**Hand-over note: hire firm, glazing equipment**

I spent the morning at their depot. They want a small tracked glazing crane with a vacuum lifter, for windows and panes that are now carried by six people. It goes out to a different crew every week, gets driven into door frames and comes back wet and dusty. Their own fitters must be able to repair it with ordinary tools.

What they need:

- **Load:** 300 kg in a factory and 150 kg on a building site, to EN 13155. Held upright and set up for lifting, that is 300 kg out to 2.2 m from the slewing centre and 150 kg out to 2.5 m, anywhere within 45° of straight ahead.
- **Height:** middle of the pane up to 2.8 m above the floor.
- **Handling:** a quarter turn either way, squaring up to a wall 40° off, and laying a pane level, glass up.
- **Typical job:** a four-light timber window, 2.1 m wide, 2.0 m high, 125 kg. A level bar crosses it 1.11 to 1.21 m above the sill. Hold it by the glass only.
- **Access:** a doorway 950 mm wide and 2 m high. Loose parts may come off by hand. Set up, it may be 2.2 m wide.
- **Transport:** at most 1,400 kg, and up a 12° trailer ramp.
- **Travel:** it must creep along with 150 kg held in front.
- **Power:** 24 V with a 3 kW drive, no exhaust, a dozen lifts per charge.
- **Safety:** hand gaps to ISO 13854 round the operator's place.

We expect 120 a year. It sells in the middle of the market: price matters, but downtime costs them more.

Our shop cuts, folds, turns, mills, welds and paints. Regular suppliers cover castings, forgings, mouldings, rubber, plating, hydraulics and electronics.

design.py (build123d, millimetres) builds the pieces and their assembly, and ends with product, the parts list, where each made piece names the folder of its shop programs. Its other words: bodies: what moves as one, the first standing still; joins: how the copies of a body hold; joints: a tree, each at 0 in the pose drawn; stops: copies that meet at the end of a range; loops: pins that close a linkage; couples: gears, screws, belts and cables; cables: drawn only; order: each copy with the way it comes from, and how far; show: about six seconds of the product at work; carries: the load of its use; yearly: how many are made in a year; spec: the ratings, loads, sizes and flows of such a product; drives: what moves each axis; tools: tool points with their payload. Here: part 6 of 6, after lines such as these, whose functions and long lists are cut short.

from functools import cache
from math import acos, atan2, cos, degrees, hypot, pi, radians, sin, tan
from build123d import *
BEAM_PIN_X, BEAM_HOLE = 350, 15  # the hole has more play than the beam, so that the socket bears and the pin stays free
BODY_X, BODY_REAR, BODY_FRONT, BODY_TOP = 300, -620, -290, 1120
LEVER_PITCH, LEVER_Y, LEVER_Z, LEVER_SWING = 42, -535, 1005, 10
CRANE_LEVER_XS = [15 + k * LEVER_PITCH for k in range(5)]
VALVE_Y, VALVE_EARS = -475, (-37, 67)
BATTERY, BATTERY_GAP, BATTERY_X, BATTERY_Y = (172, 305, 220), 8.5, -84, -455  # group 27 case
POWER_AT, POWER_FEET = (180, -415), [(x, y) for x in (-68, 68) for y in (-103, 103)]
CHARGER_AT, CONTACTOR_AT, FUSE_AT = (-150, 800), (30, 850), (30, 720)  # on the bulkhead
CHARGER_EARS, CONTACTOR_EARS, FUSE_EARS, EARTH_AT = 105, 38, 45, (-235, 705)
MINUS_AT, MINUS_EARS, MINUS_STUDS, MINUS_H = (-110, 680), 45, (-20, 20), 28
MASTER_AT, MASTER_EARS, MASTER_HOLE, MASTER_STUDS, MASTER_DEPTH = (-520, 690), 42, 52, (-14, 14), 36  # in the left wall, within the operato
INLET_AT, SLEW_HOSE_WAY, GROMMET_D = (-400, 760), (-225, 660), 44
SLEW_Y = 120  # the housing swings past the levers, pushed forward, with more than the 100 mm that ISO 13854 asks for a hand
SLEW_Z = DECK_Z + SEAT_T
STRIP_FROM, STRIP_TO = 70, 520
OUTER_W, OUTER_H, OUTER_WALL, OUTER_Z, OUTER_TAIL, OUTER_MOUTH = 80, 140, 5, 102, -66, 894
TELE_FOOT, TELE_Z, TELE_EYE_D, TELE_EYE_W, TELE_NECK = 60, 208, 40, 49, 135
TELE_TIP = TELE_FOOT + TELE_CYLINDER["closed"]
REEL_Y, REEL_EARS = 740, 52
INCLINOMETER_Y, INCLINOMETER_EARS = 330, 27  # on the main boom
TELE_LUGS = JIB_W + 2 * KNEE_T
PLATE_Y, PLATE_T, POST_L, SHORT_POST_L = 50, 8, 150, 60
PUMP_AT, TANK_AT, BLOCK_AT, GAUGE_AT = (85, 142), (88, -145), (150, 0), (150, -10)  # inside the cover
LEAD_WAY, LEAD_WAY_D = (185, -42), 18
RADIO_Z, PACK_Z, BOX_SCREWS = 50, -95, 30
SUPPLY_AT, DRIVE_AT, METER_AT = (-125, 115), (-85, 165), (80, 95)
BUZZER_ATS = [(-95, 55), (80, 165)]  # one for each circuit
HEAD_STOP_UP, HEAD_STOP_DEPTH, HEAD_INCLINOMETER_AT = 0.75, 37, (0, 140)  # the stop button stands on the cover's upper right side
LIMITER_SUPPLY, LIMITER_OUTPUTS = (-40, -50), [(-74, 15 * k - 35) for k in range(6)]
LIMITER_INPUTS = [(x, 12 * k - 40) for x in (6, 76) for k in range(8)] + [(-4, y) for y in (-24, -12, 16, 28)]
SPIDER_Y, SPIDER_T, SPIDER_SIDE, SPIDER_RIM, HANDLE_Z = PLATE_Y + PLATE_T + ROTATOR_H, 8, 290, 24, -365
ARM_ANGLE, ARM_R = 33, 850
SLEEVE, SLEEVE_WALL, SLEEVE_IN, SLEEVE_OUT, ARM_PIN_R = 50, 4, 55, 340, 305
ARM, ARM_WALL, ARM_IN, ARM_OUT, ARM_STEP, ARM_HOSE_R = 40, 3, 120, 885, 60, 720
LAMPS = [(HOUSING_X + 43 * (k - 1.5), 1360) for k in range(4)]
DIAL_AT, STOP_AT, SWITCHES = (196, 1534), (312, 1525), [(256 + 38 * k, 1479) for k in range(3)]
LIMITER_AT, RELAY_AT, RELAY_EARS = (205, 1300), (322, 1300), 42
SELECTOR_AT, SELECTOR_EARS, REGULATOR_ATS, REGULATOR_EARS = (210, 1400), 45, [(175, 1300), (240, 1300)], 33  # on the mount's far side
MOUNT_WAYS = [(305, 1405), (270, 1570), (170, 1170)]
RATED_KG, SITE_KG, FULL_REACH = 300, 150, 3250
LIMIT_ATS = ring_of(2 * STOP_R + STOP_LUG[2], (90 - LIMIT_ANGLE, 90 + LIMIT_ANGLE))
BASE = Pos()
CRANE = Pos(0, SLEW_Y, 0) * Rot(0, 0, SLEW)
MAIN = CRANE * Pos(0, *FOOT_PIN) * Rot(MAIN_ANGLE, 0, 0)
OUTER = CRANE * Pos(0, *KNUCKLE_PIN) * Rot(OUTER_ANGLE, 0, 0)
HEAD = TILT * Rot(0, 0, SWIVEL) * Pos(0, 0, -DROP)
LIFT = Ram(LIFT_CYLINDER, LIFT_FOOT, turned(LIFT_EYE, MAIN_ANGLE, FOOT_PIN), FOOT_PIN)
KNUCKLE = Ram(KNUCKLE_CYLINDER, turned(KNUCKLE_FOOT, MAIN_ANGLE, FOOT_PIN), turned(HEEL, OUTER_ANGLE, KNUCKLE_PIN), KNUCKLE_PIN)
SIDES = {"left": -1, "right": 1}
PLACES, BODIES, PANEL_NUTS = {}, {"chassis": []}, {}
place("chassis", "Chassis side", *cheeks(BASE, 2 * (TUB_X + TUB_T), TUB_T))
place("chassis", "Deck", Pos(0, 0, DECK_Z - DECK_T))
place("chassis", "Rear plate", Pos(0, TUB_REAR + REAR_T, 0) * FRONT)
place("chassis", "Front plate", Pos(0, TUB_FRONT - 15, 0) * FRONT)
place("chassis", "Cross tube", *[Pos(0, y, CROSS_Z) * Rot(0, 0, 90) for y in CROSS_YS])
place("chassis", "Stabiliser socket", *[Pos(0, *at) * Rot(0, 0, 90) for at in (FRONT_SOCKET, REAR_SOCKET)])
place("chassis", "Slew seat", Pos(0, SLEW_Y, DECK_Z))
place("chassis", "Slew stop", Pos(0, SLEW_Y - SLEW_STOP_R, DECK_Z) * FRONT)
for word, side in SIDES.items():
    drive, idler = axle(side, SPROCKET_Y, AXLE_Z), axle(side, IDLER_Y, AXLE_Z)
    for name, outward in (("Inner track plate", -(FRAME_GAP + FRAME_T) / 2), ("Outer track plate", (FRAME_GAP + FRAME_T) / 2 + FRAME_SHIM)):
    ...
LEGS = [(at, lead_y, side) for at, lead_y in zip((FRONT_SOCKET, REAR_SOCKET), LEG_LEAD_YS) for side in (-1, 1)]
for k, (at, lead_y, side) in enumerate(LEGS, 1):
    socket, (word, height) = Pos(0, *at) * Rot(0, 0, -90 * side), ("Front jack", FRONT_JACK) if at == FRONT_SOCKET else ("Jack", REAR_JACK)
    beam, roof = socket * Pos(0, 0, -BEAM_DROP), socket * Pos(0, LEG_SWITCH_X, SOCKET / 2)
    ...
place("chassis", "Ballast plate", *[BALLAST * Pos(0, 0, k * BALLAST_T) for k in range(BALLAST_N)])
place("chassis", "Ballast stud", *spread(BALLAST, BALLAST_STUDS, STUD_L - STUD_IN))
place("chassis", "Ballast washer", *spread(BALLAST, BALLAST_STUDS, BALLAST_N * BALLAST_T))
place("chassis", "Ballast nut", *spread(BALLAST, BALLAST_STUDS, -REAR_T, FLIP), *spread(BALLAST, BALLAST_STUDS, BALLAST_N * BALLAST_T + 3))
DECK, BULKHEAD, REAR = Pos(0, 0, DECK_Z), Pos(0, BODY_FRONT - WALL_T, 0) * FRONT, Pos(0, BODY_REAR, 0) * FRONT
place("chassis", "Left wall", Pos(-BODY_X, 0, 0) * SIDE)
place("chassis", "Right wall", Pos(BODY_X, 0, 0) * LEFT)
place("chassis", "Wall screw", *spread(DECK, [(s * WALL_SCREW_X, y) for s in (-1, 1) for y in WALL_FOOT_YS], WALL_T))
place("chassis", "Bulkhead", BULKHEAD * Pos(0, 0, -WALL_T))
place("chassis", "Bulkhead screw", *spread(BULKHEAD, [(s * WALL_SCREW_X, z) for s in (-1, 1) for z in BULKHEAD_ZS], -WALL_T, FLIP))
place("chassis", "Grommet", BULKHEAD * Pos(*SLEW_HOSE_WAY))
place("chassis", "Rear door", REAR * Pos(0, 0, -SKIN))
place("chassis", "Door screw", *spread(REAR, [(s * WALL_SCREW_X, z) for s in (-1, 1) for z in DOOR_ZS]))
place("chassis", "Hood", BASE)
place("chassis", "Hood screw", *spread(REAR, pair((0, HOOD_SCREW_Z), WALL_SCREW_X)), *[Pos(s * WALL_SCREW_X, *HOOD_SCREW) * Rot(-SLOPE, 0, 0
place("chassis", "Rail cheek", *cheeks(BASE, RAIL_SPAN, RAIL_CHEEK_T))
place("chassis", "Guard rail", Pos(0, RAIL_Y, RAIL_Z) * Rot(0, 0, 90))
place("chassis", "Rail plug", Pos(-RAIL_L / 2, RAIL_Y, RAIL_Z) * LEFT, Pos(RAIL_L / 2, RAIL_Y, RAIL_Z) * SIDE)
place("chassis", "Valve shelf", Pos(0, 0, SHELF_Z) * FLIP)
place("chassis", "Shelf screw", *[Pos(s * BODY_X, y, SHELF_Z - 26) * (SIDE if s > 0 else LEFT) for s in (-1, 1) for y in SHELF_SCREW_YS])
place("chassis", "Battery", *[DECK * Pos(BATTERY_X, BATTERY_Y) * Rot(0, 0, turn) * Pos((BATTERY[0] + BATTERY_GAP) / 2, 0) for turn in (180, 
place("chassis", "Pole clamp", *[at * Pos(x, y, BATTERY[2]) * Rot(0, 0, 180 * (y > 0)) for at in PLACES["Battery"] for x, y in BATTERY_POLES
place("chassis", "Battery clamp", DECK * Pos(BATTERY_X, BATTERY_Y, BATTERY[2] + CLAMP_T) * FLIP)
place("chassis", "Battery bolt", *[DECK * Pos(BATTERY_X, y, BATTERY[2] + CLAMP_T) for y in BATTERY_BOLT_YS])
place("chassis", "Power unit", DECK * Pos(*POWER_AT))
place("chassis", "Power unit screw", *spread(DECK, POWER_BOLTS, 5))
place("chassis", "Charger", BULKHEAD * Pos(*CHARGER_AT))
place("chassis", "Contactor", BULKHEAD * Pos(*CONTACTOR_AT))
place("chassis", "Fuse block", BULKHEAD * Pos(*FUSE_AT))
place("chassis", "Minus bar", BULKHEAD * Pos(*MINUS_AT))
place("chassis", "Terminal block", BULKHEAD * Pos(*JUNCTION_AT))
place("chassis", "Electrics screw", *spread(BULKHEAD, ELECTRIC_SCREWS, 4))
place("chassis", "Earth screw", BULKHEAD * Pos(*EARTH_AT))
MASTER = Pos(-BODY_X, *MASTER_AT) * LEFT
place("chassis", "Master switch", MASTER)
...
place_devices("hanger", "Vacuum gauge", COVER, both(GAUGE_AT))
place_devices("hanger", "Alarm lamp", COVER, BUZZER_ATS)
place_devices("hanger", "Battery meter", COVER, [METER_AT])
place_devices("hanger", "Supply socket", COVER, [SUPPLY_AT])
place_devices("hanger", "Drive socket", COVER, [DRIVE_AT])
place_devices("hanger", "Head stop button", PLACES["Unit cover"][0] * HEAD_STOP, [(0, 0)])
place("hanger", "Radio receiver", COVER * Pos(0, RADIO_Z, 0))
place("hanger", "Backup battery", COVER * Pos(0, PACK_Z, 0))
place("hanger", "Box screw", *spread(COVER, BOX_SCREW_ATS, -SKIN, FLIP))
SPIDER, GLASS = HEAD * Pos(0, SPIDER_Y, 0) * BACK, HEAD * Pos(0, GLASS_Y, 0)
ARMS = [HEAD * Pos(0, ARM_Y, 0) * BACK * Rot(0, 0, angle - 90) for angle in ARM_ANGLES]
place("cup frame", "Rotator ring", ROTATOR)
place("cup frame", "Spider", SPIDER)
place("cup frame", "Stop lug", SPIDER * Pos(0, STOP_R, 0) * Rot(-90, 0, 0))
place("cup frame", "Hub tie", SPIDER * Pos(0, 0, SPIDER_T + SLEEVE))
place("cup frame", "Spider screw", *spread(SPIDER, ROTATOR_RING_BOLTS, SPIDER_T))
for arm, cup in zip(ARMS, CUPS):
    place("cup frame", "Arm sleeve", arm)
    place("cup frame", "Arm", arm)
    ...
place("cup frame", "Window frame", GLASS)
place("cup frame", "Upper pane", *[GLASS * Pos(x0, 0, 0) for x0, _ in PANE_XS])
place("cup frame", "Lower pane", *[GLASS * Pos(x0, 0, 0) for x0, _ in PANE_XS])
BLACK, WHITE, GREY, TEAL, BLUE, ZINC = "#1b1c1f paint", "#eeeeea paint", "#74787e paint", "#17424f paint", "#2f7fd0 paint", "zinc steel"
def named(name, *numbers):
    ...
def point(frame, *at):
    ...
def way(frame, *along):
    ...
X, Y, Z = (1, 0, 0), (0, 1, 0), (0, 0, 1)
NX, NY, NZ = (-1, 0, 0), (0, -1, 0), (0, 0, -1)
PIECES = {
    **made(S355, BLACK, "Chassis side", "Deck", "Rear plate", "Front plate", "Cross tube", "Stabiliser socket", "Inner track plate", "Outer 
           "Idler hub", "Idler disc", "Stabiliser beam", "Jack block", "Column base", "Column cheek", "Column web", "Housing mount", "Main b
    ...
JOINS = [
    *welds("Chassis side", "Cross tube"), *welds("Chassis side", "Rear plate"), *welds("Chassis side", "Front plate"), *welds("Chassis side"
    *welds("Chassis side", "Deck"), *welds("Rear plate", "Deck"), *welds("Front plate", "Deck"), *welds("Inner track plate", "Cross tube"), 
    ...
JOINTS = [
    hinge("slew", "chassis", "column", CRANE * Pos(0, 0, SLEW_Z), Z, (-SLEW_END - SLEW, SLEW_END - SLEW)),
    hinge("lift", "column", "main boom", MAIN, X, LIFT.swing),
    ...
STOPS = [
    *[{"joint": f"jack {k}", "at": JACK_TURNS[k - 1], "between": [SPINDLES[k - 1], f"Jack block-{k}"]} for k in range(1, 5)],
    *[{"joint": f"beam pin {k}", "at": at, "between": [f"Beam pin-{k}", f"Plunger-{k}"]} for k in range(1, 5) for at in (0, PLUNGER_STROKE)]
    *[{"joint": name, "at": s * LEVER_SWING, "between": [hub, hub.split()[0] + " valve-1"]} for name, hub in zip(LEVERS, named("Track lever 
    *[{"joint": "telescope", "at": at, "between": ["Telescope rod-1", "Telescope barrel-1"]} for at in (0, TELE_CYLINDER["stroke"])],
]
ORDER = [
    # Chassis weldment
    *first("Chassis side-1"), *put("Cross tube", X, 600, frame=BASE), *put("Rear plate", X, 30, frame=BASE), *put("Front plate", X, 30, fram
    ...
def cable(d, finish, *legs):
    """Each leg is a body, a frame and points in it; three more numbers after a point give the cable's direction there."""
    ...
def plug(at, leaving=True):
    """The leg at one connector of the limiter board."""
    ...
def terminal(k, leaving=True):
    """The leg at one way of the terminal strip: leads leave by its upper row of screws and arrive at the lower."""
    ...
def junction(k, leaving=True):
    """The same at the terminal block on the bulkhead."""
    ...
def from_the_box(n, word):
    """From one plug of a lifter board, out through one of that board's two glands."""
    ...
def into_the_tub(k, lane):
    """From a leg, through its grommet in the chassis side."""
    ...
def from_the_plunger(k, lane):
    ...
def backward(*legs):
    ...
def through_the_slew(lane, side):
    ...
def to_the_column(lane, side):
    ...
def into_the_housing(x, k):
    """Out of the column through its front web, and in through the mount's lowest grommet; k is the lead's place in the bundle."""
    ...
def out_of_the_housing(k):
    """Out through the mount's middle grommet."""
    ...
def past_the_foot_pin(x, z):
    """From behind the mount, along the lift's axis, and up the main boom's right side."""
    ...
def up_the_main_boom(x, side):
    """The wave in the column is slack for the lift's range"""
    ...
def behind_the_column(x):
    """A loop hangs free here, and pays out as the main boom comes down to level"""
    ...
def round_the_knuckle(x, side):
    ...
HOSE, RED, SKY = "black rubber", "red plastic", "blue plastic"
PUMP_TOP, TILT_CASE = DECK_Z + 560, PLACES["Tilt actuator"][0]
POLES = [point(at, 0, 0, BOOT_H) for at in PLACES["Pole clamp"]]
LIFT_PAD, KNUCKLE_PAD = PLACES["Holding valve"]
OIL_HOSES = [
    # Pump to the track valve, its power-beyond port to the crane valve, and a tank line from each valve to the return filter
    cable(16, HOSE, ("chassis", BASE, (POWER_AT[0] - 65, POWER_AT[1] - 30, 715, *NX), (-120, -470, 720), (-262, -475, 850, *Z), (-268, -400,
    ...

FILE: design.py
# Two circuits, each on two opposite cups. At -70 kPa a cup presses with 4.7 kN; the four hold 9.4 kN by friction, against 2.9 kN at the workshop rating of 300 kg.
# On a building site EN 13155 asks each circuit alone to hold twice the load: two cups hold 4.7 kN against 1.5 kN at 150 kg, and 4.0 kN at the alarm's -60 kPa.
# So the limiter caps both charts at SITE_KG unless the mode key is in and turned; a broken lead of the key reads as site
VACUUM_HOSES = [
    *[cable(8, (RED, SKY)[k % 2], ("hanger", HEAD, (s * 122, 35, z, -s, 0, 0), (s * 70, -22, z), (x, 10, z, *Y)), ("cup frame", HEAD, (x, SPIDER_Y + SPIDER_T, z, *Y)),
            ("cup frame", arm, (0, SLEEVE_IN + 10, 11.5, *Y), (0, ARM_HOSE_R - 45, 4, *Y), (0, ARM_HOSE_R, ARM / 2, 0, 1, 1.6), (45, ARM_R - 75, 58)), ("cup frame", elbow, (22, 0, 15, *NX)))
      for k, (arm, elbow, s, x, z) in enumerate(zip(ARMS, PLACES["Cup elbow"], (-1, 1, -1, 1), (-6, 6, 6, -6), (6, 6, -6, -6)))],
    *[cable(8, finish, ("hanger", PLATE, *points)) for s, finish in ((-1, RED), (1, SKY)) for points in (
        [(s * 114, 108, 74, s, 0, 0), (s * 145, 75, 45), (s * 135, 27, 15, *NY)],
        [(s * 121, -110, 39, s, 0, 0), (s * 148, -70, 28), (s * 135, -27, 15, *Y)],
        [(s * 178, -10, 20, s, 0, 0), (s * 200, -10, 65, *Z), (s * GAUGE_AT[0], GAUGE_AT[1], POST_L - 26, *Z)])],
]
# Rails: two 12 V 100 Ah batteries give 24 V. Master switch > 175 A fuse > contactor > 3 kW pump motor, 150 A on 35 mm2. The charger feeds them through the 30 A fuse.
# The master switch parts the batteries from all fuses, for service or if the contactor sticks; the lifter then keeps its vacuum on the backup battery.
# The return is insulated from the chassis: minus pole > minus bar > terminal block, and on by the return cores of column cable, supply cable and the contactor's lead.
# The mains earth has its own screw on the bulkhead. The chassis' leads meet on the terminal block; those of column, panel, relay and drive cable on the terminal strip in the housing.
# First 15 A fuse > column cable > key > limiter board, which makes 5 V 0.3 A for its sensors; the third panel switch works the selector valve.
# Stop chain: key > panel's stop button > head stop button > station stop button > zone switch and boom tilt switch, side by side > coil of the stop relay.
# The relay's first path feeds the rotation motor, its second > pump switch > contactor coil. So each of the three buttons, or the key, cuts all nine drives.
# Keep-out: the limiter holds a load, or an outer boom under 50 degrees, within WORK_SLEW, 360 mm from the levers. Should it fail, the zone switch opens at ZONE_SLEW,
# and the chain breaks unless the boom is steeper than ZONE_BOOM, where it passes the levers at 300 mm and the hood at 140.
# Second 15 A fuse > column cable > stop relay > drive cable > the receiver's reversing relays > rotation motor, 10 A. Each limit switch drops the relay of its own direction.
# Third 15 A fuse > supply cable > backup battery, which has a fused outlet for each lifter board and one for the receiver's radio and the meter. This rail stays on, to keep the vacuum; it feeds no drive.
# Limiter board, 20 inputs: two transducers, the reel's length and angle, the inclinometers of main boom and head, the slew sensor, five spool sensors,
# four leg switches, the loop of the plungers' switches, the level sensor's two axes and the mode key. Outputs: four lamps, the load gauge and the dump valve.
# It takes the jacks' chart once all four pins are home and all four jacks bear, and keeps it while the pins stay home and three jacks bear:
# within the chart the far jack may lift, but the next one keeps 700 N, and none takes more than 11.4 kN.
# At overload, past the chart's slope, at the keep-out or at an end of the slew it dumps only while a spool is pushed the way that makes it worse. Without current the hand pump brings the load down.
# Each vacuum circuit has its own board, fuses, pump (1.7 A, on at -70 kPa, off at -80), release valve and alarm (at -60 kPa, or when the switch's lead is broken).
# A valve opens only while the receiver's enable contact feeds its plus and, by another lead, the release contact has the board switch its minus; each of the two buttons works one of them.
# On a lifter board each lead has its own plug series: supply JST NV, pump VH, enable XA, vacuum switch XH, valve Molex Micro-Fit, alarm MicroClasp, release SL. The limiter's supply is NV too.
# The brakes of wheels, tilt and swivel are spring-applied and close when the oil pressure falls. Each lead is one sheath with all its cores
WIRES = [
    cable(12, HOSE, ("chassis", BASE, (*POLES[1], *Z), (BATTERY_X, POLES[1][1] - 10, POLES[1][2] + 60, *X), (*POLES[2], *NZ))),
    cable(12, RED, ("chassis", BASE, (*POLES[3], *Z), (45, -385, 675), (-30, -490, 655), (-150, MASTER_AT[0] - MASTER_STUDS[1], 665)), ("chassis", MASTER, (MASTER_STUDS[1], 0, -MASTER_DEPTH, *Z))),
    cable(12, RED, ("chassis", MASTER, (MASTER_STUDS[0], 0, -MASTER_DEPTH, *NZ)), ("chassis", BASE, (-130, -490, 675), (10, -425, 700)), ("chassis", BULKHEAD, (FUSE_AT[0] + 25, FUSE_AT[1], 42, *NZ))),
    cable(12, RED, ("chassis", BULKHEAD, (FUSE_AT[0] - 25, FUSE_AT[1], 42, *Z), (0, 790, 105), (CONTACTOR_AT[0] - 15, CONTACTOR_AT[1] + 15, 72, *NZ))),
    cable(12, RED, ("chassis", BULKHEAD, (CONTACTOR_AT[0] + 15, CONTACTOR_AT[1] + 15, 72, *Z)), ("chassis", BASE, (95, -400, 950), (POWER_AT[0] - 55, POWER_AT[1], PUMP_TOP, *NZ))),
    cable(12, HOSE, ("chassis", BASE, (POWER_AT[0] + 55, POWER_AT[1], PUMP_TOP, 0, 1, 1), (262, -350, 930), (265, -480, 860), (120, -570, 830), (-150, -480, 770), (*POLES[0], *NZ))),
    cable(8, HOSE, ("chassis", PLACES["Mains inlet"][0], (0, 0, -26, *NZ)), ("chassis", BULKHEAD, (-215, 715, 70), (-200, CHARGER_AT[1] - 60, 25, *Y))),
    cable(6, RED, ("chassis", BULKHEAD, (CHARGER_AT[0] + 70, CHARGER_AT[1] - 60, 25, *NY), (-20, 690, 55), (FUSE_AT[0] - 12, FUSE_AT[1] - 14, 28, *NZ))),
    cable(4, "#9fbf2a plastic", ("chassis", PLACES["Mains inlet"][0], (0, -4, -26, *NZ)), ("chassis", BULKHEAD, (-240, 725, 50), (*EARTH_AT, 6, *NZ))),  # earth
    cable(6, HOSE, ("chassis", BULKHEAD, (CHARGER_AT[0] + 40, CHARGER_AT[1] - 60, 25, *NY)), ("chassis", BASE, (-170, -375, 680), (*POLES[0], *NZ))),
    # The return: from the minus pole to the minus bar, and on to the terminal block, where the three fused feeds arrive too
    cable(8, HOSE, ("chassis", BASE, (*POLES[0], *Z), (-180, -350, 670)), ("chassis", PLACES["Minus bar"][0], (MINUS_STUDS[0], 0, MINUS_H, *NZ))),
    cable(8, HOSE, ("chassis", PLACES["Minus bar"][0], (MINUS_STUDS[1], 0, MINUS_H, *Z)), ("chassis", BULKHEAD, (-42, 735, 45), (-42, 860, 45)), junction(5, False)),
    cable(9, RED, ("chassis", BULKHEAD, (FUSE_AT[0], FUSE_AT[1], 28, *Z), (-28, 770, 55), (-28, 870, 50)), junction(6, False)),
    # The contactor's coil, the station's stop button and the zone switch
    cable(6, HOSE, ("chassis", BULKHEAD, (CONTACTOR_AT[0], CONTACTOR_AT[1] + 35, 25, *Y), (-40, 915, 45)), junction(7, False)),
    cable(5, HOSE, ("chassis", PLACES["Station stop button"][0], (0, 0, -44, *NZ)), ("chassis", BASE, (110, -545, 900), (-70, -440, 915)), junction(4, False)),
    cable(5, HOSE, ("chassis", PLACES["Zone switch"][0], (0, 0, 28, *Z)),
          ("chassis", BASE, (-130, -245, 560), (SLEW_HOSE_WAY[0], BODY_FRONT - 10, SLEW_HOSE_WAY[1] - 12, *NY), (-265, -350, 720), (-262, -345, 880)), junction(0, False)),
    # Dump valve and slew sensor, each to the limiter board
    *[cable(5, HOSE, ("chassis", BASE, *start), *to_the_column(lane, 3), *into_the_housing(8 * k - 4, k), plug(end, False))
      for k, (lane, end, start) in enumerate((
          (2, LIMITER_OUTPUTS[5], [(POWER_AT[0] - 48, POWER_AT[1] - 100, 715, *NX), (75, -490, 745)]),
          (3, LIMITER_INPUTS[0], [(-245, SLEW_Y + 130, SLEW_Z + 45, *NY), (-255, -120, 405, *NY), (-250, -225, 540, *Z), (SLEW_HOSE_WAY[0], BODY_FRONT - 10, SLEW_HOSE_WAY[1] + 12, *NY), (-130, -430, 745)])))],
    # The spool sensors share one lead, which fans out to five plugs
    cable(7, HOSE, ("chassis", BASE, (CRANE_LEVER_XS[0] - 14, VALVE_Y + 48, LEVER_Z - 35, *NX), (-25, -400, 945, *NZ)), *to_the_column(1, 3), *into_the_housing(-12, 2), ("column", MOUNT, (250, 1260, 55, *X))),
    *[cable(3, HOSE, ("column", MOUNT, (250, 1260, 55, *X)), plug(at, False)) for at in LIMITER_INPUTS[8:13]],
    # Each leg switch has its own input; the four plungers' switches lie in one loop, from leg to leg
    *[cable(4, HOSE, ("chassis", switch, (0, 0, 32, *Z)), ("chassis", BASE, (side * (BEAM_PIN_X - 25), y + 65, z + 25)), into_the_tub(k, 0), ("chassis", BASE, (side * 60, (lead_y + SLEW_Y) / 2, 335)),
            *through_the_slew(k + 0.5, -3), *into_the_housing(6 * k - 9, 3 + k), plug(LIMITER_INPUTS[1 + k], False))
      for k, (switch, ((y, z), lead_y, side)) in enumerate(zip(PLACES["Leg switch"], LEGS))],
    *[cable(4, HOSE, *from_the_plunger(a, 1), *backward(*from_the_plunger(b, 2))) for a, b in ((2, 3), (3, 1), (1, 0))],
    cable(4, HOSE, *from_the_plunger(0, 1), ("chassis", BASE, (-70, 260, 325)), *through_the_slew(1, -4), *into_the_housing(-16, 7), plug(LIMITER_INPUTS[16], False)),
    # The level sensor's lead fans out to two plugs
    cable(5, HOSE, ("chassis", PLACES["Level sensor"][0], (0, 15, 9, *Y)), ("chassis", BASE, (0, SLEW_Y + 90, 320, *NY)), *through_the_slew(2, -4.5), *into_the_housing(14, 7.5), ("column", MOUNT, (190, 1270, 55, *Y))),
    *[cable(3, HOSE, ("column", MOUNT, (190, 1270, 55, *Y)), plug(at, False)) for at in LIMITER_INPUTS[17:19]],
    cable(4, HOSE, plug(LIMITER_INPUTS[19]), out_of_the_housing(8), ("column", MOUNT, (295, 1490, -42, *Y), (MOUNT_WAYS[1][0], MOUNT_WAYS[1][1] + 8, -4, *Z)), ("column", PLACES["Mode key"][0], (0, 0, -44, *Z))),
    # Column cable, 12 x 1.5 mm2 with three return cores, and what else lands on the terminal strip
    cable(14, HOSE, junction(3), ("chassis", BASE, (-90, -410, 880)), *to_the_column(4, -1), ("column", CRANE, (24, -50, 740), (22, -18, 866, 0, 1, 0.5), (68, 38, 908, 1, 0, 0.5), (130, -10, 960)),
          ("column", MOUNT, (185, 1030, -70), (*MOUNT_WAYS[2], -4, *Z), (200, 1172, 60)), terminal(0, False)),
    cable(5, HOSE, terminal(1), ("column", MOUNT, (200, 1225, 50)), plug(LIMITER_SUPPLY, False)),
    cable(8, HOSE, terminal(13), ("column", MOUNT, (RELAY_AT[0], RELAY_AT[1] - 33, 35, *Y))),
    *[cable(5, HOSE, start, out_of_the_housing(k), ("column", MOUNT, (290, 1490, -35, *Y), (MOUNT_WAYS[1][0] + 6 * k - 12, MOUNT_WAYS[1][1], -4, *Z)), ("column", PANEL, (*at, -depth, *Z)))
      for k, (start, at, depth) in enumerate([(plug(LIMITER_OUTPUTS[4]), DIAL_AT, 28), *[(terminal(3 + 2 * n), at, 44) for n, at in enumerate((*SWITCHES, STOP_AT))]])],
    cable(5, HOSE, terminal(11), out_of_the_housing(5), ("column", MOUNT, (SELECTOR_AT[0] + 20, SELECTOR_AT[1], -83, *NX))),
    cable(4, HOSE, terminal(14), ("column", MOUNT, (295, 1260, 75)), plug(LIMITER_INPUTS[13], False)),  # the head's inclinometer
    *[cable(4, HOSE, plug(LIMITER_OUTPUTS[k]), ("column", HOUSING, (*at, -36, *Z))) for k, at in enumerate(LAMPS)],
    # Sensors on the cylinders and booms
    cable(5, HOSE, plug(LIMITER_INPUTS[5]), ("column", MOUNT, (190, 1215, 70), (MOUNT_WAYS[2][0] + 9, MOUNT_WAYS[2][1] - 9, -4, *NZ)), ("column", CRANE, (125, -40, 980)), ("lift barrel", PLACES["Transducer"][0], (0, 30, 60), (0, 0, 32, *NZ))),
    cable(5, HOSE, plug(LIMITER_INPUTS[6]), ("column", MOUNT, (180, 1215, 75), (MOUNT_WAYS[2][0] + 5, MOUNT_WAYS[2][1] - 14, -4, *NZ), (150, 1000, -45), (135, 830, -4, *Z)), ("column", CRANE, (60, -215, 865)), behind_the_column(-12),
          ("knuckle barrel", KNUCKLE_PAD, (-4, -320, 17, *Y), (-4, -70, 17, *Y), (-60, -34, 17, *NX), (-90, -14, 17, *Y), (-74, 2, 17, *X))),
    cable(5, HOSE, plug(LIMITER_INPUTS[7]), out_of_the_housing(6), *past_the_foot_pin(68, -10),
          ("main boom", MAIN, (74, 300, -35), (62, 350, -80, -1, 0.3, -0.6), (0, 355, -90, *NX), (-72, INCLINOMETER_Y + 15, -70, -0.3, -0.3, 1), (-70, INCLINOMETER_Y, -15, *Z))),
    *[cable(4, HOSE, plug(at), ("column", MOUNT, (275, 1350, 60, *X))) for at in LIMITER_INPUTS[14:]],
    cable(6, HOSE, ("column", MOUNT, (275, 1350, 60, *X)), out_of_the_housing(7), *past_the_foot_pin(68, 5), ("main boom", MAIN, (68, STRIP_TO, 5, *Y)),
          ("outer boom", OUTER, (85, 40, 50), (54, 270, OUTER_Z - 25, *Y), (52, REEL_Y - 34, OUTER_Z - 25, *Y))),
    cable(5, HOSE, terminal(12), out_of_the_housing(4.5), *past_the_foot_pin(68, 12), ("main boom", MAIN, (68, STRIP_TO, 12, *Y)),
          ("outer boom", OUTER, (85, 30, 58), (54, 260, OUTER_Z - 10)), ("outer boom", PLACES["Boom tilt switch"][0], (0, -15, 9, *Y))),
    cable(1.5, ZINC, ("outer boom", OUTER, (OUTER_W / 2 + 26, REEL_Y + 10, OUTER_Z + 41)), ("inner boom", OUTER, (TELE_LUGS / 2 + 22, TELE_TIP, TELE_Z))),  # the reel's wire
    # Drive cable, 7 x 1.5 mm2, and supply cable, 4 x 2.5 mm2; from the knuckle to the head both are retractile spirals, each drawn as its envelope
    cable(11, HOSE, terminal(15), ("column", MOUNT, (315, 1345, 90), (*MOUNT_WAYS[0], -4, *NZ)), *past_the_foot_pin(80, -12),
          ("main boom", MAIN, (78, STRIP_TO, -14, *Y)), ("outer boom", OUTER, (78, 60, -5), (72, 130, 20, 0, 1, -0.5))),
    cable(11, HOSE, junction(1), ("chassis", BASE, (-105, -420, 870)), *to_the_column(4, 1), *up_the_main_boom(26, 0), round_the_knuckle(30, -2), ("outer boom", OUTER, (66, 75, -40, 0, 1, 0.2))),
    cable(58, HOSE, ("outer boom", OUTER, (72, 130, 20, 0, 0.4, -1)), ("outer boom", CRANE, (15, 440, 1885), (-60, 760, 1955)), ("hanger", COVER, (DRIVE_AT[0], DRIVE_AT[1] - 25, 130), (*DRIVE_AT, 24, *NZ))),
    cable(46, HOSE, ("outer boom", OUTER, (66, 75, -40, 0, 0.4, -1)), ("outer boom", CRANE, (-20, 440, 1850), (-110, 760, 1925)), ("hanger", COVER, (SUPPLY_AT[0], SUPPLY_AT[1] - 25, 120), (*SUPPLY_AT, 24, *NZ))),
    # Inside the lifter
    cable(9, HOSE, ("hanger", COVER, (*SUPPLY_AT, -26, *NZ), (-60, 0, -45), (0, PACK_Z - 6, 0, *Z))),
    cable(7, HOSE, ("hanger", COVER, (DRIVE_AT[0], DRIVE_AT[1] - 4, -26, *NZ), (-50, 100, -45), (-4, RADIO_Z + 7, 0, *Z))),
    cable(5, HOSE, ("hanger", COVER, (DRIVE_AT[0] + 4, DRIVE_AT[1] + 3, -26, *NZ), (0, 200, -45)), ("hanger", PLACES["Head stop button"][0], (0, 0, -44, *Z))),
    cable(4, HOSE, ("hanger", COVER, (DRIVE_AT[0] - 4, DRIVE_AT[1] + 3, -26, *NZ), (-20, 150, -47)), ("hanger", PLATE, (*HEAD_INCLINOMETER_AT, 18, *NZ))),
    cable(5, HOSE, ("hanger", COVER, (5, PACK_Z + 5, 0, *NZ), (10, -20, -35), (0, RADIO_Z - 8, 0, *Z))),
    cable(4, HOSE, ("hanger", COVER, (9, PACK_Z, 0, *NZ), (50, -20, -40), (*METER_AT, -26, *Z))),
    cable(7, HOSE, ("hanger", COVER, (4, RADIO_Z + 7, 0, *NZ)), ("hanger", PLATE, (120, -50, 105), (*LEAD_WAY, 20, *NZ), (*LEAD_WAY, -18, *NZ), (175, -70, -40, *NY))),
    *[cable(4, HOSE, ("hanger", COVER, (8 * s, RADIO_Z - 2, 0, *NZ)), ("hanger", PLATE, (s * 70, 5, 100), (*at, 28, *NZ))) for s, at in zip((1, -1), LIMIT_ATS)],
    # Each circuit's seven leads, from its own board
    *[cable(5, HOSE, *from_the_box(n, word), ("hanger", PLATE, (s * (12 + 5 * k), -62, 92 + 3 * k)), ("hanger", frame, *points)) for n, s in enumerate((-1, 1)) for k, (word, frame, *points) in enumerate((
        ("supply", COVER, (4 * s - 3, PACK_Z + 7, 0, *Z)), ("enable", COVER, (3 * s, RADIO_Z + 2, 0, *Z)), ("release", COVER, (3 * s, RADIO_Z - 3, 0, *Z)), ("alarm", COVER, (0.9 * BUZZER_ATS[n][0], BUZZER_ATS[n][1] - 40, -52, *Y), (*BUZZER_ATS[n], -36, *Z)),
        ("pump", PLATE, (s * 80, 40, 112), (s * PUMP_AT[0], 140, 108), (s * PUMP_AT[0], 185, 60, *NZ)), ("valve", PLATE, (s * BLOCK_AT[0] + 15, 0, 66, *NZ)), ("vacuum", PLATE, (s * BLOCK_AT[0] - 13, 14, 80, *NZ))))],
]

product = {
    "name": "Tracked glazing crane with a four-cup vacuum lifter",
    "yearly": 120,
    "pieces": PIECES,
    "bodies": BODIES,
    "joins": JOINS,
    "joints": JOINTS,
    "stops": STOPS,

    "loops": [{"between": ["lift rod", "main boom"], "at": point(LIFT.eye), "axis": way(CRANE, *X)},
              {"between": ["knuckle rod", "outer boom"], "at": point(KNUCKLE.eye), "axis": way(CRANE, *X)}],
    "couples": [{"follows": f"{word} idler", "drive": f"{word} track", "between": [f"Idler disc-{k}", f"Sprocket-{k}"], "belt": f"Track-{k}"} for k, word in enumerate(SIDES, 1)],
    # At 200 bar; the peaks are what the holding valves and brakes keep. On cylinders "brake" is the holding valve, on slew and rotation the worm
    "drives": [
        *[{"joint": f"{word} track", "by": [f"Wheel motor-{k}", f"Wheel motor hub-{k}"], "rated": 450, "peak": 560, "speed": 110, "brake": True} for k, word in enumerate(SIDES, 1)],
        {"joint": "slew", "by": ["Slew drive-1", "Slew ring-1"], "rated": 2000, "peak": 3200, "speed": 6, "brake": True},
        # 100 kN on a lever of 128 to 200 mm: this is the least; with the boom level it gives 15,900
        {"joint": "lift", "by": ["Lift barrel-1", "Lift rod-1"], "rated": 12800, "peak": 16600, "speed": 5, "brake": True},
        # 102 kN of pull: 11,400 with the booms straight, 18,400 at mid-stroke, 7,900 right folded, where the load asks less; one figure
        {"joint": "knuckle", "by": ["Knuckle barrel-1", "Knuckle rod-1"], "rated": 11400, "peak": 14800, "speed": 6, "brake": True},
        # It pulls with this, and pushes with 27.5 kN at its 140 bar relief, against a buckling load of 102 kN
        {"joint": "telescope", "by": ["Telescope barrel-1", "Telescope rod-1"], "rated": 20000, "peak": 26000, "speed": 60, "brake": True},
        {"joint": "tilt", "by": ["Tilt actuator-1", "Tilt shaft-1"], "rated": 3000, "peak": 3900, "speed": 6, "brake": True},
        {"joint": "swivel", "by": ["Swivel-1", "Swivel shaft-1"], "rated": 750, "peak": 975, "speed": 6, "brake": True},
        {"joint": "rotation", "by": ["Rotator-1", "Rotator ring-1"], "rated": 600, "peak": 900, "speed": 6, "brake": True},
    ],
    "tools": [{"on": "Spider-1", "at": point(GLASS), "payload_kg": RATED_KG}],
    "cables": OIL_HOSES + VACUUM_HOSES + WIRES,
    "order": ORDER,
    "show": [
        {"move": {"slew": 35, "slew lever": 8, "lift": -12, "lift lever": 8, "tilt": 12}, "seconds": 1.2},
        {"move": {"slew lever": 0, "lift lever": 0, "knuckle lever": 8, "telescope lever": 8, "telescope": 580, "knuckle": 22, "tilt": -10, "rotation": 90}, "seconds": 1.6},
        {"move": {"knuckle lever": 0, "telescope lever": 0, "head lever": 8, "swivel": -30, "tilt": 30, "rotation": 0}, "seconds": 1.4},
        {"move": {"head lever": 0, "slew": 0, "lift": 0, "knuckle": 0, "telescope": 0, "tilt": 0, "swivel": 0}, "seconds": 1.6},
        {"move": {**{f"jack {k}": 3600 for k in range(1, 5)}, "left track lever": 8, "right track lever": 8}, "seconds": 0.5},
        {"move": {"left track": 110, "right track": 110}, "seconds": 1},
    ],
    "carries": [{"on": named("Cup disc"), "newtons": 2950}],
    "spec": {"volts": 24, "watts": 3000, "grams": 1150000},
}
